We sell floor-care machines and want a robot vacuum cleaner that also wipes hard floors, for homes where nobody is in during the day.
It has to work with the charging and emptying dock that we already have.

1. Volume: 60,000 a year.
2. It cleans under furniture with 85 mm of clear height, and its body is no more than 360 mm across.
3. Mass without water: 3 kg at most.
4. Suction: 3,000 Pa with the inlet sealed. It picks up hair and grit from hard floors and short-pile rugs, and reaches the dirt along skirting boards.
5. Power: a 14.4 V battery pack and about 45 W at full cleaning load. A new pack lasts at least 40 minutes at that load.
6. It holds at least 0.3 litres of dust and 0.15 litres of water. It must not leave a puddle where it stops.
7. It travels at 0.25 m/s or more and crosses thresholds of 10 mm.
8. It does not drive off stairs, and it reacts to furniture before it pushes with 3 N.
9. Dock: the robot backs in, guided by a 38 kHz infrared beacon. Two charging pins press on it 107 mm apart, 58 mm above the floor, and supply 19 V at up to 0.8 A. The emptying nozzle seals round an opening 50 mm wide, centred, from 21 to 40 mm above the floor. A flat pack is full again within 8 hours.
10. The owner empties the dust and clears hair from the main brush without tools. A new battery needs only a screwdriver.
11. Surroundings: indoors, 5 to 35 °C, with fine dust and hair. The top is wiped often, must resist scratches and can reach 60 °C in the sun.

# The design

**What the height and the dock decide**

I start with the 85 mm. A scanning turret has to stand above everything else, and with the buttons at 76.5 mm only 8.5 mm would be left for it. So the robot finds its way by gyroscope and wheel counts, and accepts some drift. The body is round, with the drive axle on its diameter, so it turns on the spot without sweeping a corner into a chair leg.

The dock wants the dust port at the back, so the bin goes there. The charging pins are in the way. A bin that fits between their pads has about 82 mm of inside width; 82 × 100 × 24 mm is 0.20 litres, which is too little. I make the bin 232 mm wide and put the charging pads on its lid. Two spring fingers under the shell take the current across. That costs one more contact in each line, and the robot charges only with its bin in.

The main roller lies 28 mm behind the axle, directly ahead of the bin, so dirt crosses a gap of about 4 mm. The battery goes 84 mm ahead of the axle. Its 0.195 kg there gives 16 kg·mm, which balances 0.17 kg of water centred 98 mm behind.

**Air**

A blower wheel of 54 mm at 24,000 rpm has a tip speed of 68 m/s, so ρu² is 5.5 kPa, and a little over half of that gives the 3,000 Pa. A 40 mm wheel at the same speed would reach (40/54)² × 3,000 = 1,650 Pa. I buy the blower complete, with ball bearings and driver, and stand it on rubber grommets in the body. Inside the bin it would take dust room and need contacts of its own. A flat duct passes over the roller hood to the bin's outlet. The exhaust passes foam, is turned back by a baffle and leaves through six slots on each side.

**Wheels that follow the floor**

Each 66 mm wheel sits on an arm 51 mm long that swings about its motor's axis, so the motor leads hardly move. The arm drops 31 degrees, which lowers the wheel by 27 mm. The spring is stretched 45 mm at 0.22 N/mm and pulls 34 mm above the pivot: 9.9 × 34/51 = 6.6 N at the wheel. The wheel carries about 10 N, so the body rests on its stops while driving. At full drop about 4 N remains.

Three spur stages give 44/12 × 46/12 × 44/12 = 51.5. The motor's 4,200 rpm becomes 81 rpm, or 0.28 m/s. Its 4 mN·m becomes 0.16 N·m at 80 % efficiency, against 0.15 rated. At the 0.6 N·m peak the last mesh carries 39 N on 4.6 mm of face at module 0.7: about 40 MPa with a form factor of 0.3, which acetal stands for short peaks. The overhung wheel loads the inner bronze bush with 10 × (1 + 6.4/11.4) = 16 N, or 0.5 MPa.

**Brushes and hair**

The roller hangs in a tray that floats 4.8 mm, so it follows rugs. A belt and one gear stage give 6 to 1: 1,250 rpm and about 0.05 N·m. The bin must seal to this moving tray. I strike the bin's sealing land from the tray's pivot, so a thin TPE lip presses equally at every height. I estimate that the tray's weight gives 45 N·mm against 32 of lip drag; that margin is thin and has to be tested.

Two side brushes at 155 rpm reach 10 mm past the bumper's side. Flanges and felt rings keep hair out of the bearings. Four catches hold the roller guard, and two tabs open it.

**Touching and falling**

The bumper slides 4 mm on two sleeves. Its slots are diamonds, so a knock from the side also becomes a backward stroke. Each lever spring presses with 0.12 × 8.2 = 1.0 N, which the lever turns into 0.5 N at the bumper. With two levers it starts to move at 1 N and trips at about 1.1 N, before friction. Infrared sensors look down, four at the front and two behind the wheels, and a switch above each arm reports a dropped wheel.

**Water without a pump**

The tank clings under the bin by three magnet pairs, and four wicks feed the cloth. Its 11.8 mm of water is 0.12 kPa of head, while the air valve opens only at 0.5 kPa. At a steady temperature, water therefore leaves only as the cloth draws it. A pump would need a lead across two removable parts.

**Materials and making**

At 60,000 a year the plastics are injection moulded: ABS for body parts, smoked polycarbonate for bin and tank, glass-filled nylon for the arm cases. In every gear mesh acetal runs on nylon. Contacts are stamped, and foam and felt are die-cut. The top is toughened glass, because ABS scratches. It weighs π × 148² × 2.5 mm³ at 2.5 g/cm³, or 430 g, the price of that surface. From 20 to 60 °C the ABS deck outgrows it by 127 × 71×10⁻⁶ × 40 = 0.36 mm at the bonds, so I use 0.5 mm elastic foam tapes.

**Supply, wiring and order of assembly**

Four 18650 cells feed the main board through 10 A plugs, the main switch and an 8 A slow fuse. All motors at their peak take 6.5 A. Keys and microswitches have a smaller plug series, so their leads fit no motor's socket. Harnesses have slack at arms, tray and shell.

The caster goes into the chassis from below; from above follow levers, tray, arms and their housings, side brush drives, fan, duct and boards. The shell closes it and is screwed from below. Bumper, battery, roller and brushes follow, and the bin slides in last. Two screws free the battery door, and the pack's plug sits beside its pocket.

**Against the brief**

1. The processes suit 60,000 a year.
2. Met: 76.5 mm high over the buttons and 322 mm across the bumper.
3. Met on my estimate of 2.6 kg; to be weighed.
4. Suction is missed by whatever leaks: the blower is rated at just 3,000 Pa sealed. At its working 19,000 rpm it gives (19/24)² of that, 1,900 Pa. Leakage at the bin and pickup are to be tested. Any leak takes the inlet below 3,000 Pa, so the blower needs a higher sealed rating, set by that test; it may be louder, and at work it must be held to 19,000 rpm so that it draws no more than its 24 W. The side brushes reach the skirting.
5. The motors take 24 + 11 + 6 + 3 = 44 W, and the electronics up to 2.3 W, so the full cleaning load is 46 W, a watt over. The pack's 37 Wh then lasts 48 minutes: met when new.
6. Met: the bin holds 0.47 litres less 0.09 for filter well and port, about 0.38. The tank holds 0.20 less 0.03 for its ramps, 0.17. Warming from 5 to 35 °C swells the air in a half-empty tank and pushes out 0.085 × 30/278 = 0.009 litres; whether the wet cloth holds that has to be worked out. Wick flow and the absence of puddles are to be tested.
7. Speed is met at 0.28 m/s with the pack at 14.4 V; for a nearly empty pack it must be worked out from the motor's curve. For the 10 mm threshold, a wheel needs 10 N × 23.7 mm = 0.24 N·m, well inside the peak, but climbing slowly it also needs a grip of about 1.0 on the edge. Rubber on wood gives about 0.7, so gaps 5 mm wide and 2.5 mm deep run straight across the tyre: the edge enters one, and the lug above it steps on the threshold. Behind the wheels the front edge of the roller guard lifts to only about 6.5 mm, so on leaving a threshold the robot slides over it on guard and tank. Climbing and leaving are both to be tested.
8. The bumper trips at 1.1 N by calculation for a knock from the front; from the side, friction on the diamonds adds to that. With dust I allow for 0.3: 1.1 × 1.3/0.7 = 2.0 N. Lever springs twice as strong would take 2.2 × 1.2/0.8 = 3.3 N even at a friction of 0.2. At full speed the 3 N is missed: after the trip 2.3 mm of stroke is left, but the tyres need 2.6 × 0.28²/(2 × 0.7 × 20) m = 7 mm to stop. The infrared eyes behind the bumper's window must slow the robot near furniture, to a speed still to be set, and what they overlook needs a longer stroke: even at the 0.25 m/s of point 7 the robot takes 6 mm to stop. The 3 N and the bumper's return are to be tested. The front sensors lead the caster by 17 mm, which is 60 ms at full speed, so stopping at stairs is to be tested. When backing into the dock, the robot can't keep to floor it has just crossed and could fall downstairs on someone, so two more sensors look down behind the wheels. They stand 50 mm behind the axle, which is 180 ms at full speed; that stop is to be tested too, with a full tank.
9. A 38 kHz receiver looks out of the rear window; homing on the beacon is to be tested. The pads and port match the dock, but the port's sprung flap opens 5 mm out into the nozzle, so that fit is to be tested. Charging at 0.6 A takes 4.3 hours plus the taper: inside 8 hours, to be confirmed.
10. Met for bin, roller and battery. The side brushes do need a screwdriver, and the tank should come off before the bin is emptied.
11. The glass resists wiping and scratches; the ABS buttons and rim don't, and need a hard coat. A wet cloth is a miss too: the 0.2 mm gaps round the buttons are not sealed against it. A single silicone skin under the deck must close them and the Wi-Fi light's hole beside them, which water can reach under the glass, and the keys' touch be tried again. The skin has to be worked out together with the key board, whose screw bosses leave it only 0.6 mm beside the power button's flange. The tapes need a heat test at 60 °C. Dust in the brushed motors needs a life test. The 5 to 35 °C lie within the 0 to 45 °C usual for charging such cells.

The model that follows still lacks four changes, the stronger blower, the bumper's longer stroke, the silicone skin and the hard coat. They hold up its release.

design.py (build123d, millimetres) builds the pieces and their assembly, and ends with product, the parts list, where each made piece names the folder of its shop programs. Its other words: bodies: what moves as one, the first standing still; joins: how the copies of a body hold; joints: a tree, each at 0 in the pose drawn; stops: copies that meet at the end of a range; couples: gears, screws, belts and cables; followers: pushed along until they touch; rolls: how it runs on the floor; springs: their two ends; cables: drawn only; order: each copy with the way it comes from, and how far; show: about six seconds of the product at work; along: threaded on before the wire is fixed; bends: pressed aside as the other moves; limbs: a latch, tab or flap that bends as part of its piece; yearly: how many are made in a year; spec: the ratings, loads, sizes and flows of such a product; drives: what moves each axis. Part 1 of 5:

FILE: design.py
"""Round robot vacuum and mop with a rear bin. +y is forward, +x the robot's right."""

import math

from build123d import *


SIDES, HANDS = (-1, 1), ("left", "right")
ADD, CUT, KEEP = Mode.ADD, Mode.SUBTRACT, Mode.INTERSECT
FAR = 200                       # beyond every piece


def pair(*points):
    """Each point on the left and on the right."""
    return [(side * x, y) for x, y in points for side in SIDES]


def polar(radius, angle, centre=(0, 0)):
    return centre[0] + radius * math.cos(math.radians(angle)), centre[1] + radius * math.sin(math.radians(angle))


def turn(point, angle, centre=(0, 0)):
    """A point swung about a centre."""
    u, v = point[0] - centre[0], point[1] - centre[1]
    return polar(math.hypot(u, v), math.degrees(math.atan2(v, u)) + angle, centre)


# Mouldings and screws
WALL, THIN_WALL, RIB = 2.2, 1.8, 1.4
DRAFT = 0.6                     # on ribs, bosses and inner walls
SHUT_OFF = 4                    # lean of the edges from which the halves of a mould shut on each other
LEAN = math.tan(math.radians(SHUT_OFF))
GATE_ROOM, GATE_LOBE = 0.8, 3.8                         # room over the vestige of a gate; radius at which a gear is gated beside its hub
CORNER, THIN_CORNER, RIB_ROOT = 1, 0.8, 0.6             # inside radii between walls, between thin walls and at a rib's root
PLAY = 0.2                      # a side, between mouldings that move
PRESS, PIN_PRESS = 0.05, 0.014  # interference of a bush or hub, and of a steel pin; each is also trapped or knurled
JOURNAL_PLAY = 0.14             # on the diameter, where a moulded journal sets a gear's mesh
TINY, SMALL, MEDIUM, LARGE = 1.7, 2.2, 2.6, 2.9         # thread-forming screws
PILOT = {TINY: 1.35, SMALL: 1.75, MEDIUM: 2.1, LARGE: 2.3}
CLEAR = {SMALL: 2.4, MEDIUM: 2.8, LARGE: 3.2}
BOSS = {TINY: 3.8, SMALL: 4.6, MEDIUM: 5.6, LARGE: 6.6}
WASHER, NYLON_WASHER = 0.5, 0.8

# Body
HEIGHT, PLATE_R, PLATE = 75, 148, 2.5
DECK_TOP = HEIGHT - PLATE
DECK = DECK_TOP - WALL
PLATE_TAPE, TAPE_FOAM, TAPE_BED = (15, 70), 0.5, 0.4    # elastic, since the deck grows with heat and the glass hardly does
PLATE_TAPE_PLACES = [Rot(0, 0, angle) * Pos(127, 0, 0) for angle in range(0, 360, 60)]
UNDER = 12                      # ground clearance
FLOOR = UNDER + WALL
SEAM, BODY_R, BODY_DRAFT, BODY_WALL = 17.2, 158.4, 1, 2.3
SHELL_END, CHEEK_END, CHEEK_TOP, SKIRT_FOOT = -7, 6, 67.4, 63
RECESS_Y, RECESS_TOP = -17.5, 58                        # the side wall steps in, to its cheek, behind the raked ends of the bumper
SHELL_POSTS, POST_TOP = pair((130, -64), (72, 58), (30, 118)), 45
VENTS, VENT_LOW, VENT_PITCH, VENT_H, VENT_Y = 6, 30, 5.85, 3, (-94, -33)
BAY_X, BAY_TOP, BAY_CORNER = 116.8, 64, 3
BAY_FRONT, RAIL_X, BAY_RIBS = -54, 110.5, (-78, -102, -126)
REAR_WINDOW_X, REAR_WINDOW_Z = 24.5, (66, 70.2)
CATCH_Y, HOOK_X, HOOK_GRIP = -145.8, 9.5, 2.2           # the two catches that the bin's latch hooks behind
HOOK_Y = CATCH_Y + 0.05         # the outlet gasket presses the hooks on it
BIN_OVERRUN, BIN_STOP_X, BIN_STOP_FOOT = 0.7, 109, 44   # the bin goes so much further in, for its latch to rise, and meets two stops
BUTTONS = {"power": (65, 29.4), "home": (99, 20.4)}     # y and diameter
BUTTON_TOP, BUTTON_TRAVEL = 76.5, 0.3
BUTTON_FLANGE = DECK - 0.3      # clear of the deck, so that no tolerance holds a key down
WIRE_X, WIRE_Z = 28, 68         # where the rear wires lie in the shell's ribs
LIGHT_AT = (18, 83)             # the Wi-Fi light shines through the deck and a clear spot of the glass

# Bumper
BUMPER_R, BUMPER_FOOT, BUMPER_KNEE, BUMPER_DRAFT = 161.4, 11.7, 18, 1.7
BUMPER_END = (0.8, -13)         # y of its ends at the top and at the foot
BUMP, SWAY = 4, 2.2             # travel backward and to each side; about 1.7 trips a light barrier
STEP_Y, STEP_Z = 137, 14.7      # ahead of this the foot rises to clear a threshold of 12
LEDGE_X = (60, 100)             # ledges of the shell that carry the bumper when it is leant on
NOSE_R, NOSE_Y, NOSE_TOP = 156, SWAY - BUMP, 40         # the chassis' front edge and its centre leave the bumper its travel
DECK_R, DECK_Y = 145.7, NOSE_Y - 0.6                    # and so do those of the shell's front deck
WINDOW_X, WINDOW_Z = 124, (44, 62)                      # infrared window
BUFFER_X, BUFFER_Z, BUFFER = 135, (21, 27), 1.2
SLEEVE_AT, SLEEVE_D = (58, 124), 5
LEVER_AT, LEVER_Z, LEVER_T, LEVER_NOSE_X, LEVER_NOSE = (54, 135), 26, 3, 82, 3
LEVER_SPRING_X, LEVER_SPRING_Y = 68.5, (117, 130)
BUMP_SENSOR_AT, BUMP_SENSOR = (80.5, 121.5), (11, 5, 10)

# Drive wheels
TRACK, WHEEL_R, TYRE_W, RIM_R, LUGS = 230, 33, 15, 29.5, 17
WHEEL_STAGES = ((0.5, 12, 44), (0.6, 12, 46), (0.7, 12, 44))          # module, pinion, wheel
WHEEL_SHIFT = 0.3
ARM_AXES = [sum(m * (a + b) / 2 for m, a, b in WHEEL_STAGES[:k]) for k in range(4)]
ARM = ARM_AXES[-1]
SADDLE = 29                     # height of the arm and tray pivots
ARM_RISE = math.degrees(math.asin((WHEEL_R - SADDLE) / ARM))
ARM_Y = ARM * math.cos(math.radians(ARM_RISE))
ARM_DROP = 31
ARM_X, ARM_DEPTH, ARM_NOSE, ARM_TAIL = 123.4, 11.2, 14.6, 18.4
ARM_SCREWS = [(u, side * v) for u, v in ((20.5, 13), (39.5, 15)) for side in SIDES]
INNER_ROW, OUTER_ROW = (2.2, 6.8), (7.2, 10.8)          # the two planes of gears in the arm
SLEEVE_R, SLEEVE_LENGTH, TRUNNION_D = 13.7, 21, 10
HORN_Y, HORN_Z, HORN_T = (-0.5, 7), 34, 3
AXLE_BUSH, SMALL_BUSH, BUSH_PLAY = (5, 8, 6), (3, 6, 4), 0.04          # bore, outside, length
AXLE_D, AXLE_TIP_D = AXLE_BUSH[0] - BUSH_PLAY, SMALL_BUSH[0] - BUSH_PLAY
AXLE_SQUARE = 3.7               # wheel and gear are pressed on squares: 16 and 18 MPa at their edges when the tyre slips, 29 and 33 at stall
AXLE_Z = (-10.9, -5.2, INNER_ROW[0], OUTER_ROW[0], 14.7)        # end, wheel square, gear square, step, end
AXLE_GROOVE = (2.3, ARM_DEPTH + THIN_WALL + PLAY, 0.65)         # diameter, start and width, for a clip to DIN 6799
HUB_Z = TRACK / 2 - TYRE_W / 2 - ARM_X
WELL_X, WELL_Y = (105.5, 139), (-36.5, 66.3)
WELL_TOP = WHEEL_R + ARM_TAIL
WELL_DECK = WELL_TOP + 2
WELL_SCREWS = [(112, -42.6), (145.1, 24), (99.4, 31.5)]
SPRING_X, SPRING_POST_Y, SPRING_POST_TOP = ARM_X + ARM_DEPTH - HORN_T / 2, -36, 65
MICROSWITCH, SWITCH_HOLES = (12.8, 6.5, 5.8), 6.5
SWITCH_PIVOT, SWITCH_LEVER = (-5.4, -3.75), (13.2, 0.3)
SWITCH_FREE, SWITCH_PRESSED = 16, 5                     # lever angles: it trips at 10 and bottoms at 0, 1.1 mm to either side of pressed
SWITCH_TIP = polar(SWITCH_LEVER[0], -SWITCH_PRESSED, (SWITCH_PIVOT[0], SWITCH_PIVOT[1] - SWITCH_LEVER[1] / 2))
TRIP_AT, TRIP_D, TRIP_END = (12, 26), 3.2, 2.6          # the peg on the horn that works the switch in the last of the drop
DROP_SWITCH_AT = (ARM_X + TRIP_END + 2.5 - SWITCH_TIP[0], ARM_Y + turn(TRIP_AT, ARM_DROP)[0] - TRIP_D / 2 + SWITCH_TIP[1])
GEAR_PIN, MOTOR_SHAFT = 2, 2
PIN_FLOAT = 0.15                # each way: what the distance between the arm's two pins scatters from case to cover
WHEEL_MOTOR, WHEEL_MOTOR_HOLES = (24.4, 30.8, 6.4), 17  # can diameter, length, boss

# Caster
CASTER_Y, CASTER_TRAIL, CASTER_R, CASTER_W = 129.5, 6, 10, 14
CASTER_WELL, CASTER_ROOF, CASTER_BOSS_TOP = 19.5, 28, 39
FORK_TOP, FORK_SKID, STEM_D, CASTER_PIN, CASTER_PIN_LENGTH, FORK_NECK = 24, 3, 4, 3, 22, 2.7
FORK_SLIT, FORK_SLIT_TOP, FORK_TAB, FORK_TAB_FOOT = 1.3, 20, (1.6, 4), CASTER_R + 0.7

# Side brushes
BRUSH_AT, BRUSH_REACH, BRUSH_ARMS, BRUSH_SPIGOT = (98, 94), 74, 3, 16.2             # the tips pass the bumper's side by 10
BRUSH_STAGES, BRUSH_SHIFT = ((0.5, 10, 54), (0.5, 10, 58)), 0.35
BRUSH_AXES = [sum(m * (a + b) / 2 for m, a, b in BRUSH_STAGES[k:]) for k in range(3)]    # motor, cluster, output
BRUSH_EARS, BRUSH_RIM = [(20, -19.5), (20, 19.5)], 25.5
BRUSH_ROWS = ((16.3, 19.9), (20.3, 22.8))
BRUSH_JOURNAL, BRUSH_SQUARE, BRUSH_SEAT = 8, 5.4, 8
BRUSH_PARKED = 3 * 360 / BRUSH_STAGES[1][2]
BRUSH_MOTOR, BRUSH_MOTOR_HOLES = (32, 19.5, 6.2), 16

# Main roller and its floating tray
ROLLER_Y, ROLLER_R, ROLLER_X, ROLLER_CORE, ROLLER_SQUARE, ROLLER_PIN = -28, 19, 74, 18, 6, 3
TRAY_Y, TRAY_X, TRAY_FLOAT, TRAY_FOOT, TRAY_LEDGE = 17.5, 80, 6, 6.5, 15.5
HOOD_R, HOOD_WALL = 20.4, 2
HOOD_SCREWS = [(-43, 44), (-3.2, 21)]
MOUTH_X, MOUTH_Z = 54, (26.5, 36.6)
LAND_R, LAND_X, LAND_TOP = 72.2, 60, 48.2               # the bin's seal land is struck from the tray's pivot, so the lip presses alike at every float
TRAY_SPAN = math.hypot(TRAY_Y - ROLLER_Y, SADDLE - ROLLER_R)
TRAY_ANGLE = math.degrees(math.atan2(ROLLER_R - SADDLE, ROLLER_Y - TRAY_Y))
ROLLER_STAGE, ROLLER_SHIFT, PULLEYS, BELT_PITCH = (0.6, 14, 36), 0.2, (12, 28), 2
BELT_SPAN = TRAY_SPAN - ROLLER_STAGE[0] * (ROLLER_STAGE[1] + ROLLER_STAGE[2]) / 2
GEAR_ROW, BELT_ROW, DRIVE_DEPTH, DRIVE_R = (2.3, 6.2), (7.2, 11.2), 12.6, 14.4
GEAR_BUSH, PULLEY_BUSH, BELT_TAKE_UP = (12, 15, 4), (2, 4, 8), 0.5       # oiled bushes; the motor slides so far each way to tension the belt
DRIVE_SCREWS = [(13, -10.8), (13, 10.8), (TRAY_SPAN + 14.6, 0)]
TRAY_SADDLE_X, TRAY_PIVOT_D, TRAY_PEG_D, TRAY_PEG_X = 95.3, 6, 5, 99.8
ROLLER_MOTOR, ROLLER_MOTOR_HOLES, ROLLER_MOTOR_SHAFT = (27.7, 38, 10), 16, 2.3
BLOCK, BLOCK_X = 12, (-86, -ROLLER_X - 1)
GUARD_CATCHES, CATCH_W = pair((65, -1), (50, 1)), 8     # x, and at the back (-1) or the front (1) of the hood
GUARD_TAB, GUARD_TAB_Z = 7.5, (11.8, 13.3)              # each front catch has a tab to pull it open by
SCRAPER_Y, SCRAPER_X = -46, 70

# Fan and duct
FAN_AT, FAN_Z, IMPELLER_R, FAN_INLET = (-30, 26), (31, 46), 27, 26
FAN_EARS = [polar(41, angle, FAN_AT) for angle in (115, 185, 328)]
GROMMET = (9, 7, 6.6)           # flange, height, neck
FAN_SEAT = FAN_Z[0] - 2.5
DUCT_Z, DUCT_X, DUCT_END = (49, 59.5), 42, -51.3
OUTLET_TOP = 62.4               # flanges of duct cover and bin lid back the whole width of their gasket
FAN_MOUTH, EXHAUST_AT, EXHAUST, BAFFLE_X = 36, (52, 38.5), (18.5, 17, 10), 20
DUCT_POSTS = [(-64, 4), (18, 5), (-62, 50)]
BIN_SWITCH_TURN = -SWITCH_PRESSED                       # its hinge stands back, so that the bin touches only the lever's tip
BIN_SWITCH_AT, BIN_SWITCH_Z = (-54, BAY_FRONT - PLAY - turn(SWITCH_TIP, BIN_SWITCH_TURN)[1]), 53.6

# Battery, boards and sensors
BATTERY_Y, BATTERY, POCKET, POCKET_ROOF = 84, (71, 37.4), (72.4, 38.7), 50.1
NICHE_AT, NICHE = (43.2, 74.5), (14, 17)                # open to the pocket: it stows the pack's lead, under the plug on the main board
BATTERY_PLUG_X, BATTERY_PLUG = 42.6, (8.5, 12.7, 16.5)  # JST VH, 3-way, mated
DOOR_SCREWS, DOOR, DOOR_SIZE, DOOR_EAR, DOOR_DISH = pair((43.5, 90)), 3, (108, 51), 1.6, 1.3
MAIN_SWITCH_AT, MAIN_SWITCH_Z = (34.5, 46.5), UNDER + 4.8
BOARD_Z, BOARD, SMALL_BOARD = 56, 1.6, 1.2
BOARD_OUTLINE = [(-55, 52), (55, 52), (55, 122), (41, 136), (-41, 136), (-55, 122)]
BOARD_SCREWS, BOARD_POST_HOLE = pair((33, 70), (41, 111)), 9
SOCKETS = {"fan": ("PH4", -5, 52, 270), "keys": ("ZH4", 6.2, 52, 270), "rear": ("PH5", 18.4, 52, 270),                  # kind, x, y on the edge, facing
           "main switch": ("VH2", 41.5, 52, 270), "roller": ("PH2", 55, 57.5, 0), "bin switch": ("ZH2", -55, 57.5, 180),
           **{f"{hand} {use}": (kind, side * x, y, 90 - side * turned_out) for hand, side in zip(HANDS, SIDES) for use, kind, x, y, turned_out in (
               ("wheel", "PH6", 55, 68.8, 90), ("drop", "ZH2", 55, 80.1, 90), ("brush", "PH2", 55, 87.4, 90), ("side cliff", "PH3", 55, 95.7, 90),
               ("eye", "PH3", 55, 105, 90), ("rear cliff", "PH3", 55, 114.3, 90), ("bump", "PH3", 48, 129, 45), ("front cliff", "PH3", 31, 136, 0))}}
# JST side-entry headers: pitch, ends, depth, height. Keys and switches have a series of their own, so that their leads fit no socket that carries a supply
PLUGS = {"ZH": (1.5, 4.5, 6, 3.7), "PH": (2, 3.9, 7.6, 4.8), "VH": (3.96, 3.9, 15.4, 8.5)}
VH_PINS, VH_HOLE = 13.4, 1.7    # its pins behind its mouth, and their holes
KEY_BOARD_Y, KEY_BOARD, KEY_BOARD_TOP, KEY_SCREWS = 82, (46, 50), 65.5, pair((18.5, -13), (18.5, 13))
TACT = (6, 3.5, 5)              # width, body, overall
CLIFFS = [(146, 90 + side * angle) for angle in (15, 56.5, 110) for side in SIDES]      # radius and bearing
CLIFF_TOP, CLIFF_EAR, CLIFF_TUBE, CLIFF_CELL = 20, 10.5, (8, 14), 2.7
CLIFF_LENS, CLIFF_LENS_Y = (6.4, 5, 1.2), 3.2
EYES, EYE_Z, EYE_BOARD, EYE_SCREWS = [(133, 90 + side * 45) for side in SIDES], 56, (13, 30), 22

# Bin
BIN_R, BIN_X, BIN_FRONT, BIN_WALL = 158.2, 116, BAY_FRONT - PLAY, 2
BIN_FOOT, BIN_UNDER, BIN_SEAM, BIN_SKIRT_X = SEAM + PLAY, 19.2, 50, 60
BIN_FLOOR = BIN_UNDER + BIN_WALL
LID_TOP, LID_RIM, LID_BACK, LID_RIBS = 60, 63.6, 2.6, (75, 89, 105)
BIN_GATE = (0, -90)             # pads on which bin and lid are gated
HINGE_Y, HINGE_X, HINGE_R, HINGE_PIN, LID_OPEN = -50.9, (84, 89, 101, 106), 3, 2, 130
INLET_Z, OUTLET_X, OUTLET_Z = (29.2, 39), 38, (51.8, 57.8)
CLASP_Y, CLASP_W, CLASP_X, CLASP_FOOT, CLASP_SILL = -92, 18, (115.05, 116.2), 37.6, 40.2   # the lid's two clasps
PORT_X, PORT_Z, PORT_DEPTH, PORT_FACE = 25, (BIN_FLOOR, 40), -137, -154.5
PORT_SQUARE, PORT_CORNER = 1.2, 1.2                     # how deep the frame's corners are square, and their radius beyond
PORT_BORDER = (29, 42.6, 0.5)   # half width, top and depth
FLAP_Y, FLAP_Z, FLAP_SEAT, FLAP_PIN, FLAP_OPEN = -151.6, 35.8, -148.85, 1.5, 70
THROAT_X, THROAT_Z = 21.5, (24.2, 33.2)
LATCH_X, LATCH_Z, LATCH_NOTCH, LATCH_TRAVEL = 14.4, (48.5, LID_RIM), 15, 3.5
GUIDE_X, GUIDE_PLAY = 16.6, 0.35                        # the latch runs in two grooves
LATCH_BACK, LATCH_BOSS_Y, TOWER_X, TOWER_Y = (-148.7, -146.9), -142.3, 19.2, (-153.4, -135.3)
STRIP_X, STRIP_Z, STRIP_BED = (15.2, 68.7), (52.3, 63.7), 156.8
CONTACT_ANGLE, CONTACT_R, CONTACT, CONTACT_T = 19.75, 158.6, (21, 4.5), 0.5
CONTACT_TAIL, CONTACT_SCREW_R = (8, 137), 150.5
FINGER_AT, FINGER_Z, FINGER_T, FINGER_W, FINGER_PEG = (48, -114), 65.5, 0.3, 5, 5
CARRIER_Z, FILTER_Y, FILTER, FOAM = 45.5, -99, (100, 45, 10), 3
CARRIER_TOP = CARRIER_Z + THIN_WALL
FILTER_SEAT = CARRIER_TOP - FILTER[2] - FOAM * 2 / 3
SEAL, SEAL_T, SEAL_ROOM, SEAL_SQUEEZE = 3, 2.5, 2.25, 0.8                                 # the foam ring round the carrier

# Mop tank: it clings under the bin and is pulled off by its lip, for filling and for dry cleaning
LIP_X, LIP_Z = 34.4, 12
TANK_Z, TANK_R, TANK_X, TANK_FRONT, TANK_LID = 4, 151.5, 109.5, BIN_FRONT - 1.5, 1.6
TANK_TOP = BIN_UNDER - TANK_LID
RAMP, RAMP_TOP = 30, UNDER + 0.5                                                          # front and back ride over a threshold
RAMP_RUN = (RAMP_TOP - TANK_Z) / math.tan(math.radians(RAMP))
STUDS, STUD_D, MAGNET = [*pair((88, -78)), (0, -141)], 12, (8, 2)                         # the studs take the drag of the cloth
WICKS, WICK_D, WICK_SQUEEZE = pair((22, -90), (62, -90)), 6, 0.7
FILLER_AT, FILLER_D, BUNG_SQUEEZE, PLUG_T, PLUG_TAB, TETHER, TETHER_D = (0, -110), 10, 0.3, 1.2, 16, 22, 3.3
FILLER_Z, DISH_Z, VENT_AT, VENT = BIN_UNDER - PLUG_T - PLAY, 15, (-16, -110), (6, 4, 6)   # valve: flange, stem, length
CLOTH, CLOTH_FRONT, TAPE = 3, TANK_FRONT - RAMP_RUN - 0.3, (66, 12)


def body_r(z):
    return BODY_R - (z - SEAM) * math.tan(math.radians(BODY_DRAFT))


def bumper_r(z):
    return BUMPER_R - (z - BUMPER_FOOT) * math.tan(math.radians(BUMPER_DRAFT))


# Sketches

def rect(x0, x1, y0, y1, radius=0):
    with BuildSketch() as sketch:
        with Locations(((x0 + x1) / 2, (y0 + y1) / 2)):
            Rectangle(abs(x1 - x0), abs(y1 - y0))
        if radius:
            fillet(sketch.vertices(), radius)
    return sketch.sketch


def pad(centre, width, depth, radius=0):
    return rect(centre[0] - width / 2, centre[0] + width / 2, centre[1] - depth / 2, centre[1] + depth / 2, radius)


def discs(centres, diameter, bore=0):
    with BuildSketch() as sketch:
        with Locations(*centres):
            Circle(diameter / 2)
            if bore:
                Circle(bore / 2, mode=CUT)
    return sketch.sketch


def disc(diameter, bore=0, at=(0, 0)):
    return discs([at], diameter, bore)


def slot(start, end, width):
    with BuildSketch() as sketch:
        SlotCenterPoint(((start[0] + end[0]) / 2, (start[1] + end[1]) / 2), end, width)
    return sketch.sketch


def outline(*corners):
    """A polygon; a third number rounds that corner."""
    with BuildSketch() as sketch:
        with BuildLine():
            Polyline(*(c[:2] for c in corners), close=True)
        make_face()
        for x, y, radius in (c for c in corners if len(c) == 3):
            fillet(sketch.vertices().sort_by_distance((x, y, 0))[0], radius)
    return sketch.sketch


def link(near, far, span):
    """Two circles, at the origin and span along x, with the tangents that join them."""
    angle = math.degrees(math.acos((near - far) / span))
    with BuildSketch() as sketch:
        with BuildLine():
            nose = ThreePointArc(polar(near, angle), (-near, 0), polar(near, -angle))
            tail = ThreePointArc(polar(far, -angle, (span, 0)), (span + far, 0), polar(far, angle, (span, 0)))
            Line(nose @ 1, tail @ 0)
            Line(tail @ 1, nose @ 0)
        make_face()
    return sketch.sketch


def both(*sketches):
    """Each sketch on the right, and its mirror image on the left."""
    return [*sketches, *(s.mirror(Plane.YZ) for s in sketches)]


def teeth(module, count, shift, gap_first=False):
    """An involute gear of 20 degrees with a tooth, or a gap, on +x."""
    pressure, backlash = math.radians(20), 0.07 * module
    pitch = module * count / 2
    base, root, tip = pitch * math.cos(pressure), pitch + module * (shift - 1.25), pitch + module * (shift + (0.95 if shift > 0 else 1))
    thick = module * (math.pi / 2 + 2 * shift * math.tan(pressure)) - backlash

    def half(radius):
        roll = math.acos(min(1, base / radius))
        return math.degrees(thick / (2 * pitch) + math.tan(pressure) - pressure - math.tan(roll) + roll)

    foot, step = max(root, base), 360 / count
    flank = (foot, (2 * foot + tip) / 3, tip)
    with BuildLine() as tooth:
        for way in SIDES:
            ThreePointArc(*(polar(r, way * half(r)) for r in flank))
            if foot > root:
                Line(polar(root, way * half(root)), polar(foot, way * half(foot)))
        Line(polar(tip, -half(tip)), polar(tip, half(tip)))
        Line(polar(root, half(root)), polar(root, step - half(root)))
    with BuildSketch() as sketch:
        add(Face(Wire([edge.rotate(Axis.Z, step * (k + gap_first / 2)) for k in range(count) for edge in tooth.edges()])))
    return sketch.sketch


def pulley_r(count):
    """Outside radius of a 2GT pulley."""
    return count * BELT_PITCH / (2 * math.pi) - 0.25


def pulley(count):
    """Grooves for a 2GT belt: 0.78 deep, R0.6 at the bottom, with open flanks and R0.2 at the mouth."""
    r = pulley_r(count)
    groove = outline((r - 0.78, -0.53, 0.55), (r + 0.3, -0.68), (r + 0.3, 0.68), (r - 0.78, 0.53, 0.55))
    with BuildSketch() as sketch:
        Circle(r)
        with PolarLocations(0, count):
            add(groove, mode=CUT)
        fillet([v for v in sketch.vertices() if math.hypot(v.X, v.Y) > r - 0.01], 0.2)
    return sketch.sketch


# Features, each applied to the part that is being built

def prisms(sketches, start, end, draft=0, plane=Plane.XY):
    """The sketches, at their size on level start, carried to level end with walls that lean in by draft."""
    solids = []
    for face in (f for s in (sketches if isinstance(sketches, list) else [sketches]) for f in s.faces()):
        solid = Solid.extrude(Pos(0, 0, start) * face, (0, 0, end - start))
        if draft:
            walls = [f for f in solid.faces() if abs(f.normal_at().Z) < 0.01]
            solid = solid.draft(walls, Plane((0, 0, start), z_dir=(0, 0, end - start)), draft)
        solids.append(plane.location * solid)
    return solids


def straight(sketches, start, end, mode=ADD, plane=Plane.XY):
    add(prisms(sketches, start, end, 0, plane), mode=mode)


def drafted(sketches, start, end, mode=ADD, plane=Plane.XY, draft=DRAFT):
    add(prisms(sketches, start, end, draft, plane), mode=mode)


def edges_on(shape, level, axis=Axis.Z):
    return shape.edges().filter_by_position(axis, level - 0.001, level + 0.001)


def hollows(sketches, mouth, bottom, radius, plane=Plane.XY):
    """Drafted rooms with a radius round their bottoms."""
    return [plane.location * room.fillet(radius, edges_on(room, bottom)) for room in prisms(sketches, mouth, bottom, DRAFT)]


def footed(sketches, root, top, radius, draft=DRAFT):
    """Walls with a radius round their roots."""
    floor = prisms(rect(-FAR, FAR, -FAR, FAR), root, 2 * root - top)[0]
    return [(floor + wall).fillet(radius, edges_on(floor + wall, root).filter_by(lambda edge: edge.length < 2 * FAR - 1)) - floor
            for wall in prisms(sketches, root, top, draft)]


def spun(section):
    """A section in radius and height, turned about z."""
    return Solid.revolve((Plane.XZ * section).face(), 360, Axis.Z)


def turned(*corners, mode=ADD):
    add(spun(outline(*corners)), mode=mode)


def bosses(centres, screw, root, top, depth):
    """Screw bosses with their pilot holes."""
    drafted(discs(centres, BOSS[screw] + 0.02 * abs(top - root)), root, top)
    pilots(centres, screw, top, top + math.copysign(depth, root - top))


def pilots(centres, screw, mouth, bottom, plane=Plane.XY):
    drafted(discs(centres, PILOT[screw]), mouth, bottom, CUT, plane)


def bore(diameter, mouth, bottom, at=(0, 0), lead=0.3, land=None):
    """A seat for a pin, bush or shaft, with a lead-in at its mouth. With a land, only so much at the bottom is straight."""
    way, r = math.copysign(1, bottom - mouth), diameter / 2
    wide = r + (0.02 * (abs(bottom - mouth) - land) if land else 0)
    taper = [(r, bottom - way * land)] if land else []
    section = outline((0, mouth), (wide + lead, mouth), (wide, mouth + way * lead), *taper, (r, bottom), (0, bottom))
    add(Pos(*at) * spun(section), mode=CUT)


def square_seat(mouth, bottom):
    """A press seat for a square of the axle, with its lead-in."""
    side = AXLE_SQUARE - PRESS
    straight(pad((0, 0), side, side), mouth, bottom, CUT)
    drafted(pad((0, 0), side + 0.5, side + 0.5), mouth, mouth + math.copysign(0.4, bottom - mouth), CUT, draft=35)


def mirrored(part, plane=Plane.YZ):
    with BuildPart() as other:
        add(mirror(part, about=plane, mode=Mode.PRIVATE))
    return other.part


# Body

def shell_room(grow=0):
    """The cone inside the shell's side wall."""
    return spun(outline((0, 0), (body_r(0) - BODY_WALL + grow, 0), (body_r(HEIGHT) - BODY_WALL + grow, HEIGHT), (0, HEIGHT)))


def cheek_end():
    """Side view of all that lies behind the raked ends of the shell's inner cheeks."""
    knee, top = CHEEK_END - 0.15, HEIGHT + 5
    return outline((-FAR, 0), (CHEEK_END - 1, 0), (knee, CHEEK_TOP), (knee + (top - CHEEK_TOP) * LEAN, top), (-FAR, top))


def pane(half, low, high):
    """A window's outline; its ends lean"""
    head = half - (high - low) * LEAN
    return outline((-half, low), (half, low), (head, high), (-head, high))


def rear_window_span(less=0):
    return prisms(pane(REAR_WINDOW_X - less, *REAR_WINDOW_Z), 120, FAR, plane=Plane.XZ)[0]


def rear_window_room():
    return rear_window_span() - shell_room(-0.4)


def cheek_face():
    """All that lies outside the cheeks, from the raked ends of the side wall forward."""
    side = outline((RECESS_Y, SEAM), (CHEEK_END + 1, SEAM), (CHEEK_END + 1, CHEEK_TOP), (SHELL_END + 0.2, CHEEK_TOP), (SHELL_END + 0.2, RECESS_TOP))
    return [bar - shell_room(0.1) for way in SIDES for bar in prisms(side, way * 140, way * FAR, plane=Plane.YZ)]


def ledge_spans():
    """The width of each ledge under the bumper's lip."""
    return prisms(both(rect(*LEDGE_X, 0, FAR)), DECK, CHEEK_TOP - WALL, SHUT_OFF)


def bay_opening():
    head = BAY_X - (BAY_TOP - SEAM) * math.tan(math.radians(DRAFT))
    return prisms(outline((-BAY_X, SEAM), (BAY_X, SEAM), (head, BAY_TOP, BAY_CORNER), (-head, BAY_TOP, BAY_CORNER)), -BAY_FRONT - 6, FAR, plane=Plane.XZ)[0]


def make_upper_shell():
    inner = lambda z: body_r(z) - BODY_WALL
    with BuildPart() as shell:
        # Bin bay walls, cross ribs whose notches keep the wires off the bin, ribs behind the vents
        add(footed(both(rect(BAY_X - 1.2, BAY_X + 2.1, -120, BAY_FRONT + 3)), DECK, SEAM, CORNER))
        drafted([pad((0, y), 2 * BAY_X, RIB) for y in BAY_RIBS], DECK + 0.3, 66.5)
        notches = [*(pad((WIRE_X, y), 3.2, 3) for y in BAY_RIBS), *both(pad((FINGER_AT[0], BAY_RIBS[0]), 1.4, 3))]
        straight(notches, 66.5, WIRE_Z + 1.5, CUT)
        drafted(both(*(Rot(0, 0, angle) * rect(151.5, 160, -1, 1) for angle in (-20, -28))), DECK, VENT_LOW - 4)
        add(shell_room(1), mode=KEEP)
        # Deck, dished rim with its bead, side wall
        turned((0, DECK_TOP), (PLATE_R + PLAY, DECK_TOP), (PLATE_R + PLAY, 73), (148.9, 73), (150.6, 71.7, 3), (153.3, 71, 0.8),
               (154.2, 73.5, 0.6), (156.5, 73.3, 0.8), (body_r(71.4), 71.4), (BODY_R, SEAM), (inner(SEAM), SEAM),
               (inner(68.9), 68.9, CORNER), (151.5, 68.9), (147, DECK), (0, DECK))
        drafted(both(rect(DECK_R - 1, 155.5, SHELL_END - 2.2, 0)), DECK, CHEEK_TOP - 2)
        straight(outline((SHELL_END + 0.8, 0), (FAR, 0), (FAR, HEIGHT), (SHELL_END, HEIGHT)), -FAR, FAR, CUT, Plane.YZ)
        # Front deck and skirt, set back for the bumper's stroke
        back, shelf = Pos(0, DECK_Y), CHEEK_TOP - 2
        nose = back * spun(outline((0, DECK_TOP), (DECK_R - 0.05, DECK_TOP), (DECK_R, DECK), (0, DECK)))
        riser = back * spun(outline((DECK_R - 2.1, DECK), (DECK_R, DECK), (DECK_R + 0.1, shelf), (DECK_R - 2, shelf)))
        roof = spun(outline((DECK_R - 1, CHEEK_TOP), (inner(shelf) - 1, CHEEK_TOP), (inner(shelf) - 1, shelf), (DECK_R - 1, shelf)))
        cheek = lambda top: spun(outline(*((inner(z) + out, z) for out, z in ((-THIN_WALL, top), (0.6, top), (0.6, SEAM), (-THIN_WALL, SEAM)))))
        ahead = prisms(outline((SHELL_END - 1.2, 0), (FAR, 0), (FAR, HEIGHT), (SHELL_END - 2, HEIGHT)), -FAR, FAR, plane=Plane.YZ)[0]
        flank = prisms(outline((RECESS_Y - 1.8, 0), (FAR, 0), (FAR, HEIGHT), (RECESS_Y - 2.6, HEIGHT)), -FAR, FAR, plane=Plane.YZ)[0]
        add([nose & ahead, ((roof + riser + cheek(CHEEK_TOP)) & ahead) & prisms(cheek_end(), -FAR, FAR, plane=Plane.YZ)[0], (cheek(DECK - 1) & flank) - ahead])
        add(cheek_face(), mode=CUT)
        skirt = outline(*((DECK_R - back_by, *rest) for back_by, *rest in (
            (0.4, DECK), (0.5, SKIRT_FOOT), (2.3, SKIRT_FOOT), (2.4, DECK, CORNER), (4, DECK), (4, DECK + 1), (0.4, DECK + 1))))
        add(back * spun(skirt) & prisms(rect(-FAR, FAR, 66, FAR), DECK + 1, SKIRT_FOOT, DRAFT)[0])
        ledge = back * spun(outline((DECK_R - 1.5, DECK), (DECK_R, DECK), (DECK_R + 0.05, CHEEK_TOP), (DECK_R + 8.7, CHEEK_TOP),
                                    (DECK_R + 8.75, CHEEK_TOP - WALL), (DECK_R - 1.5, CHEEK_TOP - WALL)))
        add([ledge & span for span in ledge_spans()])
        # Latch catches; a rib from each to the rear wall keeps its hook down until the bin is out
        drafted(both(rect(HOOK_X - 3, HOOK_X + 3, CATCH_Y - WALL, CATCH_Y), rect(HOOK_X - 0.9, HOOK_X + 0.9, -156, CATCH_Y - 1)), DECK, BAY_TOP)
        # Bin opening, vents, rear window, button holes
        add(bay_opening(), mode=CUT)
        slots = [slot((VENT_Y[0] + VENT_H / 2, z), (VENT_Y[1], z), VENT_H) for z in (VENT_LOW + k * VENT_PITCH for k in range(VENTS))]
        add([bar - shell_room() for side in SIDES for bar in prisms(slots, side * 121, side * FAR, plane=Plane.YZ)], mode=CUT)
        add(rear_window_room(), mode=CUT)
        straight([*(disc(d + 2 * PLAY, at=(0, y)) for y, d in BUTTONS.values()), disc(4.4, at=LIGHT_AT)], DECK, DECK_TOP, CUT)
        # Bay header with two cable gaps, ribs that guide the bin, receiver pad
        header = [(-115, -FINGER_AT[0] - 5), (-FINGER_AT[0] + 5, 24), (FINGER_AT[0] + 5, 115)]
        add(footed([rect(x0, x1, BAY_FRONT + 1, BAY_FRONT + 2.8) for x0, x1 in header], DECK, 62.6, THIN_CORNER))
        drafted(both(pad((68, -94), RIB, 72), pad((96, -85), RIB, 54)), DECK, LID_TOP + PLAY)
        straight(rect(-HOOK_X, HOOK_X, -152, CATCH_Y - 1), DECK + 0.5, 68.9)
        # The bay walls turn in as stops for the bin, which keep a push or the dock's thrust off its switch
        stop = BIN_FRONT + BIN_OVERRUN - (DECK - BIN_SEAM) * math.tan(math.radians(DRAFT))
        drafted(both(rect(BIN_STOP_X, BAY_X + 1, stop, BAY_FRONT + 2.8)), DECK, BIN_STOP_FOOT)
        # Beds for the foam tapes that bond the glass
        straight([place * pad((0, 0), *(size + 2 for size in PLATE_TAPE), 3) for place in PLATE_TAPE_PLACES], DECK_TOP, DECK_TOP - TAPE_BED, CUT)
        # Stiffening ribs and screw bosses
        drafted([pad((0, y), 176, RIB) for y in (-20, 20)] + both(pad((88, 18), RIB, 77.4)), DECK, 66.5)
        bosses(SHELL_POSTS, LARGE, DECK, POST_TOP, 9)
        bosses([(x, KEY_BOARD_Y + y) for x, y in KEY_SCREWS], SMALL, DECK, KEY_BOARD_TOP, 5.9)
        bosses([turn((r, side * EYE_SCREWS / 2), angle) for r, angle in EYES for side in SIDES], SMALL, DECK, EYE_Z, 7)
        bosses(pair(FINGER_AT), SMALL, DECK, FINGER_Z, 5.5)
        straight(discs(pair((FINGER_AT[0], FINGER_AT[1] + FINGER_PEG)), 1.8), DECK, FINGER_Z - 1)
    return shell.part


def make_top_plate():
    """Toughened glass with a ground edge."""
    with BuildPart() as plate:
        turned((0, 0), (PLATE_R, 0), (PLATE_R, PLATE, 1), (0, PLATE))
        straight([disc(d + 2 * PLAY, at=(0, y)) for y, d in BUTTONS.values()], 0, PLATE, CUT)
    return plate.part


def button(diameter):
    r, roof = diameter / 2, BUTTON_TOP - THIN_WALL
    with BuildPart() as cap:
        turned((0, BUTTON_TOP), (r - 0.05, BUTTON_TOP, 0.6), (r + 0.03, BUTTON_FLANGE), (r + 1.3, BUTTON_FLANGE), (r + 1.3, BUTTON_FLANGE - 1.2),
               (r - 1.3, BUTTON_FLANGE - 1.2), (r - 1.4, roof, THIN_CORNER), (0, roof))
        drafted(disc(2.8), roof, KEY_BOARD_TOP + TACT[2])        # stem
    return cap.part


def make_power_button():
    return button(BUTTONS["power"][1])


def make_home_button():
    return button(BUTTONS["home"][1])


def make_rear_window():
    low, high = REAR_WINDOW_Z[0], REAR_WINDOW_Z[1] - 0.05
    with BuildPart() as window:
        turned((body_r(low) - 2, low), (body_r(low) - 0.15, low), (body_r(high) - 0.15, high), (body_r(high) - 2, high))
        add(rear_window_span(0.05), mode=KEEP)
    return window.part


def well_outline(grow):
    """Plan of the right wheel well."""
    (x0, x1), (y0, y1) = WELL_X, WELL_Y
    return outline((x0 - grow, y0 - grow), (x1 + grow, y0 - grow), (x1 + grow, 61 + grow / 5), (x1 - 1.8 + 0.72 * grow, y1 + grow), (x0 - grow, y1 + grow))


def tray_saddle():
    return rect(TRAY_SADDLE_X, TRAY_SADDLE_X + WALL, TRAY_Y - 6.5, TRAY_Y + 6.5)


def saddles(side):
    """Half bearings for one wheel arm and one end of the tray, split at SADDLE."""
    for diameter, y, x0, x1 in ((2 * SLEEVE_R, ARM_Y, 102.5, 107), (TRUNNION_D, ARM_Y, 138, 142), (TRAY_PIVOT_D, TRAY_Y, 94, 99)):
        straight(disc(diameter + 2 * PLAY, at=(y, SADDLE)), side * x0, side * x1, CUT, Plane.YZ)


def cliff_places(sketch):
    return [Rot(0, 0, angle) * Pos(r, 0) * sketch for r, angle in CLIFFS]


def finger_pockets(grow=0):
    """Room for the guard's two tabs and for a fingertip, under a roof that keeps the exhaust off the floor."""
    roof = 17.6 + grow
    side = outline((-1.5, UNDER), (12 + 2 * grow, UNDER), (5 + grow / 3, roof), (-1.5 + (roof - FLOOR) * LEAN, roof), (-1.5, FLOOR))
    plans = prisms([pad((x, 5), 15 + 2 * grow, 40) for x, way in GUARD_CATCHES if way > 0], UNDER, SADDLE, 1)
    return [prisms(side, -FAR, FAR, plane=Plane.YZ)[0] & plan for plan in plans]

def make_chassis():
    """The whole underside"""
    behind, ahead = (prisms(rect(-FAR, FAR, RECESS_Y, way * FAR), 0, HEIGHT)[0] for way in SIDES)
    with BuildPart() as chassis:
        # Floor: dished behind, with a low bevelled rim inside the bumper ahead
        dish = outline((0, UNDER), (153.5, UNDER), (BODY_R - 0.1, SEAM - 0.6), (BODY_R - 0.1, SEAM), (155.6, SEAM), (152.6, FLOOR), (0, FLOOR))
        nose = outline((0, UNDER), (NOSE_R - 3, UNDER), (NOSE_R - 0.05, UNDER + 2), (NOSE_R, SEAM), (NOSE_R - 2, SEAM), (NOSE_R - 2.05, FLOOR + 0.6),
                       (NOSE_R - 2.8, FLOOR), (0, FLOOR))
        add([spun(dish) & behind, Pos(0, NOSE_Y) * spun(nose) & ahead])
        ledges = footed(both(rect(RAIL_X, RAIL_X + WALL, -120, BAY_FRONT), rect(BAY_X - 0.3, BAY_X + 1.9, -120, BAY_FRONT + 3)), FLOOR, SEAM, CORNER, draft=0)
        add([ledge & prisms(disc(311.3), 0, HEIGHT)[0] for ledge in ledges])
        straight(both(rect(151, 154.7, RECESS_Y, RECESS_Y + 2), rect(151, 156, RECESS_Y - 2, RECESS_Y)), FLOOR, SEAM)
        straight(discs(pair(BRUSH_AT), 35.4), FLOOR, SEAM, CUT)
        # Front wall behind the bumper, with gaps for levers, brush drives and wheel housings
        spans = [rect(-62, 62, 0, FAR), *both(rect(0, FAR, 9, 52))]
        drafted([Pos(0, NOSE_Y) * disc(2 * NOSE_R, 2 * NOSE_R - 4) & span for span in spans], SEAM, NOSE_TOP)
        # Openings for bin, tray, wheels and side brushes; the floor runs up to the hood's front, but for the guard's catches
        edge = ROLLER_Y + HOOD_R + HOOD_WALL + 0.7
        straight([rect(-RAIL_X, RAIL_X, -FAR, BAY_FRONT + 2 * CORNER), rect(-97, 97, BAY_FRONT, edge), *both(rect(TRAY_X - 1, 97, edge, 10), rect(TRAY_X - 1, 95, 10, 22)),
                  *(rect(x - 7.5, x + 7.5, edge, -1.5) for x, way in GUARD_CATCHES if way > 0)], 0, SEAM, CUT)
        straight([*both(outline((106.3, -33, 2), (138.6, -33, 2), (138.6, 57, 2), (122.6, 57, 2), (122.6, 40), (106.3, 40, 2))),
                  discs(pair(BRUSH_AT), BRUSH_SPIGOT + 2 * PLAY)], UNDER, FLOOR, CUT)
        # Cliff sensors: an opaque wall parts the emitter's cell and lens from the receiver's
        cells = [cell for side in SIDES for cell in cliff_places(pad((0, side * CLIFF_CELL), 3.8, 4.2))]
        drafted(cliff_places(pad((0, 0), *CLIFF_TUBE)), FLOOR, CLIFF_TOP)
        drafted(cells, FLOOR, CLIFF_TOP, CUT, draft=-DRAFT)
        straight(cells, UNDER, FLOOR, CUT)
        seats = [seat for side in SIDES for seat in cliff_places(pad((0, side * CLIFF_LENS_Y), CLIFF_LENS[0] + PLAY, CLIFF_LENS[1] + PLAY))]
        notches = [notch for side in SIDES for notch in cliff_places(pad((CLIFF_LENS[0] / 2, side * CLIFF_LENS_Y), 2 * GATE_ROOM, 2.6))]     # for the lenses' gates
        straight([*seats, *notches], UNDER, UNDER + CLIFF_LENS[2], CUT)
        # The main switch is sunk, out of the way of rugs and thresholds
        drafted(pad(MAIN_SWITCH_AT, 28.4, 22.4, 3), FLOOR, MAIN_SWITCH_Z + 2)
        drafted(pad(MAIN_SWITCH_AT, 24, 18, 1), UNDER, MAIN_SWITCH_Z, CUT)
        straight(pad(MAIN_SWITCH_AT, 19 - PRESS, 12.7 - PRESS), MAIN_SWITCH_Z, MAIN_SWITCH_Z + 2, CUT)
        # Wheel wells with the lower halves of the pivots, and the pads that the tray rests on
        drafted(both(well_outline(WALL) - well_outline(0), tray_saddle()), FLOOR, SADDLE)
        inside_rim = prisms(disc(2 * NOSE_R - 2, at=(0, NOSE_Y)), 0, HEIGHT)[0]
        for well, room in zip(footed(both(well_outline(WALL)), FLOOR, SADDLE, CORNER), prisms(both(well_outline(0)), FLOOR, SADDLE, -DRAFT)):
            add((well & inside_rim) - room.fillet(CORNER, edges_on(room, FLOOR).filter_by(Axis.X)))
        straight(both(rect(98, 104, ROLLER_Y - 2, ROLLER_Y + 2)), FLOOR, ROLLER_R - TRAY_PEG_D / 2)
        for side in SIDES:
            saddles(side)
        bosses(pair(*WELL_SCREWS), MEDIUM, FLOOR, SADDLE, 9)
        # Battery pocket, the niche for its lead with a way for the plug, caster well
        niche = lambda grow: pad((NICHE_AT[0] - 4, NICHE_AT[1]), NICHE[0] + 8 + 2 * grow, NICHE[1] + 2 * grow, 2 + grow)
        with BuildSketch(mode=Mode.PRIVATE) as plan:
            add([pad((0, BATTERY_Y), POCKET[0] + 4.2, POCKET[1] + 4.2, 3), niche(2.1)])
            fillet([plan.vertices().sort_by_distance((POCKET[0] / 2 + 2, NICHE_AT[1] + side * (NICHE[1] / 2 + 2.1), 0))[0] for side in SIDES], 2 * CORNER)
        add(footed(plan.sketch, FLOOR, POCKET_ROOF + 2, CORNER))
        pocket = prisms(pad((0, BATTERY_Y), *POCKET), UNDER, POCKET_ROOF, DRAFT)[0]
        add(pocket.fillet(CORNER, pocket.edges() - edges_on(pocket, UNDER) - pocket.edges().filter_by(Axis.Y)), mode=CUT)
        drafted(niche(0), UNDER, POCKET_ROOF, CUT)
        straight(pad(NICHE_AT, BATTERY_PLUG[0] + 1.2, BATTERY_PLUG[1] + 1.2), POCKET_ROOF, POCKET_ROOF + 2, CUT)
        bosses(DOOR_SCREWS, MEDIUM, FLOOR, 21, 1)
        pilots(DOOR_SCREWS, MEDIUM, UNDER, 19)
        add(footed(disc(2 * (CASTER_WELL + WALL), at=(0, CASTER_Y)), FLOOR, CASTER_ROOF + WALL, CORNER))
        add(hollows(disc(2 * CASTER_WELL, at=(0, CASTER_Y)), UNDER, CASTER_ROOF, CORNER), mode=CUT)
        add(footed(disc(8.4, at=(0, CASTER_Y)), CASTER_ROOF + WALL, CASTER_BOSS_TOP, CORNER))
        bore(STEM_D + 0.2, CASTER_ROOF, CASTER_BOSS_TOP, (0, CASTER_Y))
        add(footed([rect(-58, 36, 0.2, 1.8), *both(rect(52, 104, 34.2, 35.8), rect(126.4, 128.2, -64, -38)), rect(-5.8, -4.2, 1, 58), rect(19.2, 20.8, 1, 58)], FLOOR, FLOOR + 5, RIB_ROOT))
        add(footed([rect(-72, 72, 57.2, 58.8), *both(rect(29.1, 30.9, 105, 118), rect(20, 30, 121.1, 122.9))], FLOOR, SEAM + 9, RIB_ROOT))
        # A baffle turns the exhaust back toward the vents, away from the switch and the board
        wall = BATTERY_Y - POCKET[1] / 2 - 2
        flank = [(1.1, 36), (1.1, wall, CORNER), (3, wall), (3, wall + 1.5)]
        drafted(Pos(BAFFLE_X, 0) * outline(*flank, *((-x, *rest) for x, *rest in reversed(flank))), FLOOR, FAN_Z[1] + 2)
        add(finger_pockets(THIN_WALL))
        add(finger_pockets(), mode=CUT)
        # Hollow posts for the shell's screws, each with a socket for the shell's boss
        add(footed(discs(SHELL_POSTS, 10.6), FLOOR, POST_TOP + 2, CORNER))
        drafted(discs(SHELL_POSTS, 6.8), UNDER, POST_TOP - WALL, CUT)
        straight(discs(SHELL_POSTS, CLEAR[LARGE]), POST_TOP - WALL, POST_TOP, CUT)
        drafted(discs(SHELL_POSTS, BOSS[LARGE] + 0.6), POST_TOP + 2, POST_TOP, CUT, draft=5)
        # Bumper: sleeve bosses, lever posts, spring seats, sensor pockets
        drafted(discs(pair(SLEEVE_AT), BOSS[MEDIUM]), FLOOR, 21)
        pilots(pair(SLEEVE_AT), MEDIUM, UNDER, 19)
        drafted(discs(pair(LEVER_AT), 6.8), FLOOR, LEVER_Z)
        drafted(discs(pair(LEVER_AT), 3.2), UNDER, LEVER_Z - 5.6, CUT)
        drafted(discs(pair(LEVER_AT), BOSS[SMALL]), LEVER_Z, LEVER_Z + 6 + PLAY)
        pilots(pair(LEVER_AT), SMALL, LEVER_Z + 6 + PLAY, LEVER_Z - 4)
        x, y = LEVER_SPRING_X, LEVER_SPRING_Y[0]
        drafted(both(rect(x - 4.3, x + 4.3, y - 1.9, y + 4) - rect(x - 2.6, x + 2.6, y + 0.1, y + 5)), FLOOR, LEVER_Z + 5)
        drafted(both(rect(x - 3, x + 3, y - 1, y + 1.4)), FLOOR, LEVER_Z + LEVER_T / 2 - 2.6)
        width, depth, _ = BUMP_SENSOR
        straight(both(pad(BUMP_SENSOR_AT, width + 2.6, depth + 2.6, 1) - pad(BUMP_SENSOR_AT, width + PLAY, depth + PLAY)), FLOOR, SEAM)
        # Bosses for side brush units, cliff boards, fan, duct and main board
        bosses(pair(*((BRUSH_AT[0] - u, BRUSH_AT[1] + v) for u, v in BRUSH_EARS)), MEDIUM, FLOOR, BRUSH_RIM - 2, 8)
        bosses([polar(r - CLIFF_EAR, angle) for r, angle in CLIFFS], SMALL, FLOOR, CLIFF_TOP, 6)
        drafted(discs(FAN_EARS, 7.8), FLOOR, FAN_SEAT)
        drafted(discs(FAN_EARS, 4.2), UNDER, FAN_SEAT - 4, CUT)
        bosses(FAN_EARS, SMALL, FAN_SEAT, FAN_SEAT + GROMMET[1], 9)
        bosses(DUCT_POSTS, MEDIUM, FLOOR, DUCT_Z[0], 9)
        bosses(BOARD_SCREWS[:2], SMALL, POCKET_ROOF + 2, BOARD_Z, BOARD_Z - POCKET_ROOF - 1)
        bosses(BOARD_SCREWS[2:], SMALL, FLOOR, BOARD_Z, 9)
        drafted(discs(DUCT_POSTS, 3.2), UNDER, UNDER + 9.5, CUT)
    return chassis.part


def make_battery_door():
    """Bevelled to slide over a threshold, and dished for the foam pad that holds the pack"""
    ears, plan = [(x, y - BATTERY_Y) for x, y in DOOR_SCREWS], pad((0, 0), *DOOR_SIZE, 7)
    with BuildPart() as door:
        straight(plan, DOOR - 0.7, DOOR)
        drafted(plan, DOOR - 0.7, 0, draft=90 - RAMP)
        straight(discs(ears, 5.6), 0, DOOR - DOOR_EAR, CUT)
        straight(pad((0, 0), POCKET[0] - 6, POCKET[1] - 6, 3), DOOR, DOOR - DOOR_DISH, CUT)
        straight([pad((0, side * (POCKET[1] / 2 - 0.9)), POCKET[0] - 1.4, 1.2) for side in SIDES], DOOR, DOOR + 1.2)
        straight(discs(ears, CLEAR[MEDIUM]), 0, DOOR, CUT)
    return door.part


def make_cliff_lens():
    """A flush window for one cell, dyed to pass infrared and stop daylight"""
    depth, width, thickness = CLIFF_LENS
    with BuildPart() as lens:
        straight(pad((0, 0), depth, width, 0.5), 0, thickness)
    return lens.part


# Bumper

def bumper_inside():
    """The inner face of the bumper, from its foot to the edge of its lip."""
    return [(bumper_r(BUMPER_FOOT) - WALL, BUMPER_FOOT), (bumper_r(70.3) - WALL, 70.3), (156.4, 70.3), (155.2, 68), (151, 68.5), (PLATE_R + 0.3, 70)]


def bumper_wall(low, high, grow=0):
    return spun(outline((bumper_r(low) - WALL - grow, low), (bumper_r(low) + grow, low), (bumper_r(high) + grow, high), (bumper_r(high) - WALL - grow, high)))


def window_span(less=0):
    return prisms(pane(WINDOW_X - less, *WINDOW_Z), -FAR, -60, plane=Plane.XZ)[0]


def bumper_section():
    """Inner face, dished lip with its bead, outer face."""
    return [*bumper_inside(), (PLATE_R + 0.3, 72.1), (150.6, 70.9, 3), (154.4, 70, 0.8), (155.3, 74.2, 0.5), (158.8, 73.3, 0.8),
            (bumper_r(71.5), 71.5), (bumper_r(BUMPER_KNEE), BUMPER_KNEE), (BUMPER_R - 0.9, BUMPER_FOOT)]


def bumper_reach():
    """All that lies ahead of the bumper's raked ends."""
    top, foot = BUMPER_END
    return prisms(outline((foot, BUMPER_FOOT), (FAR, BUMPER_FOOT), (FAR, HEIGHT), (top, HEIGHT), (top - 0.5, 66)), -FAR, FAR, plane=Plane.YZ)[0]


def make_bumper():
    with BuildPart() as bumper:
        turned(*bumper_section())
        add(bumper_reach(), mode=KEEP)
        add(window_span(), mode=CUT)
        straight(outline((STEP_Y, 0), (FAR, 0), (FAR, STEP_Z), (STEP_Y + 10, STEP_Z), (STEP_Y, BUMPER_FOOT)), -FAR, FAR, CUT, Plane.YZ)
    return bumper.part


def make_bumper_window():
    with BuildPart() as window:
        add(bumper_wall(WINDOW_Z[0], WINDOW_Z[1] - 0.05))
        add(window_span(0.05), mode=KEEP)
    return window.part


def buffer_span():
    return prisms(rect(-BUFFER_X, BUFFER_X, 0, FAR), *BUFFER_Z, SHUT_OFF)[0]


def make_bumper_buffer():
    low, high = BUFFER_Z
    with BuildPart() as buffer:
        turned((bumper_r(low), low), (bumper_r(low) + BUFFER + 0.6, low), (bumper_r(high) + BUFFER, high, 0.8), (bumper_r(high), high))
        add(buffer_span(), mode=KEEP)
    return buffer.part


def make_right_retainer():
    """One side of the foot ring, with a tongue that locates it for welding and a tab whose slot stops the bumper.

    The slot is a diamond: its flanks turn a knock from the side into a stroke backward, and centre the bumper again
    """
    x, y = SLEEVE_AT
    with BuildSketch() as diamond:
        add(outline(*((x + u, y + v) for u, v in ((-PLAY, 0), (PLAY, 0), (SWAY, BUMP / 2), (PLAY, BUMP), (-PLAY, BUMP), (-SWAY, BUMP / 2)))))
        offset(amount=SLEEVE_D / 2)
    low, tongue = BUMPER_FOOT - WALL, 2 * (BUMPER_R - WALL - 0.05)
    with BuildPart() as retainer:
        turned((152.5, low), (BUMPER_R - 1.8, low), (BUMPER_R - 0.95, low + 0.8), (BUMPER_R - 0.9, BUMPER_FOOT), (152.5, BUMPER_FOOT))
        straight(rect(0, FAR, BUMPER_END[1], STEP_Y), low, BUMPER_FOOT, KEEP)
        straight(disc(tongue, tongue - 1.6) & rect(0, FAR, 15, STEP_Y - 3), BUMPER_FOOT, BUMPER_FOOT + 1)
        straight(outline((x - 8.5, y - 7, 4), (100, y - 7), (80, STEP_Y), (x - 8.5, STEP_Y, 3)), low, BUMPER_FOOT)
        straight(outline((STEP_Y - 2.5, low), (STEP_Y, low), (STEP_Y, low + 1.2)), 0, FAR, CUT, Plane.YZ)
        straight(diamond.sketch, low, BUMPER_FOOT, CUT)
    return retainer.part


def make_left_retainer():
    return mirrored(make_right_retainer())


SLEEVE_H, SLEEVE_FLANGE, SLEEVE_RIM = UNDER - BUMPER_FOOT + WALL + PLAY, 1.2, 7.5


def make_bumper_sleeve():
    r = CLEAR[MEDIUM] / 2
    with BuildPart() as sleeve:
        turned((r, 0), (SLEEVE_RIM, 0), (SLEEVE_RIM, SLEEVE_FLANGE), (SLEEVE_D / 2, SLEEVE_FLANGE), (SLEEVE_D / 2, SLEEVE_FLANGE + SLEEVE_H), (r, SLEEVE_FLANGE + SLEEVE_H))
    return sleeve.part


def lever_point(x, y):
    return x - LEVER_AT[0], y - LEVER_AT[1]


LEVER_NOSE_AT = lever_point(LEVER_NOSE_X, math.sqrt((bumper_r(LEVER_Z + LEVER_T) - WALL - LEVER_NOSE - 0.01) ** 2 - LEVER_NOSE_X ** 2))


def make_right_lever():
    """Presses the bumper forward and carries the flag for its light barrier"""
    seat, flag = lever_point(LEVER_SPRING_X, LEVER_SPRING_Y[1]), lever_point(BUMP_SENSOR_AT[0] + 0.8, BUMP_SENSOR_AT[1] + 4)
    with BuildPart() as lever:
        straight([slot((0, 0), LEVER_NOSE_AT, 2 * LEVER_NOSE), rect(seat[0] - 3.5, seat[0] + 3.5, seat[1], 0),
                  rect(flag[0] - 1.6, flag[0] + 1.6, flag[1] - 2.5, LEVER_NOSE_AT[1])], 0, LEVER_T)
        straight(rect(seat[0] - 1.2, seat[0] + 1.2, seat[1] - 3, seat[1]), 0, LEVER_T)
        drafted(disc(8.4), 0, 6)
        drafted(pad(flag, RIB, 5), 0, -7)
        bore(BOSS[SMALL] + PLAY, 0, 6)
    return lever.part


def make_left_lever():
    return mirrored(make_right_lever())


# Drive wheels. An arm lies along its own x, with z pointing outboard

def horn_outline():
    """The spring hook, in forward and upward distances from the arm's pivot."""
    back, front = HORN_Y
    return [(-8, 10.5), (back, HORN_Z - 5.5), (back, HORN_Z + 4.5), (front, HORN_Z + 4.5), (front, HORN_Z + 2.3),
            (front - 2.5, HORN_Z + 1.2), (front - 2.5, HORN_Z - 1.2), (front, HORN_Z - 3), (front, 11.5)]


def horn_stop():
    """Where the horn's back crosses the top of the housing with the wheel fully dropped."""
    level = WELL_DECK - SADDLE
    back = [turn(p, ARM_DROP) for p in horn_outline()[:3]]
    (y0, z0), (y1, z1) = back[:2] if back[1][1] > level else back[1:]
    return ARM_Y + y0 + (y1 - y0) * (level - z0) / (z1 - z0)


def arm_outline(less=0):
    return link(ARM_NOSE - less, ARM_TAIL - less, ARM)
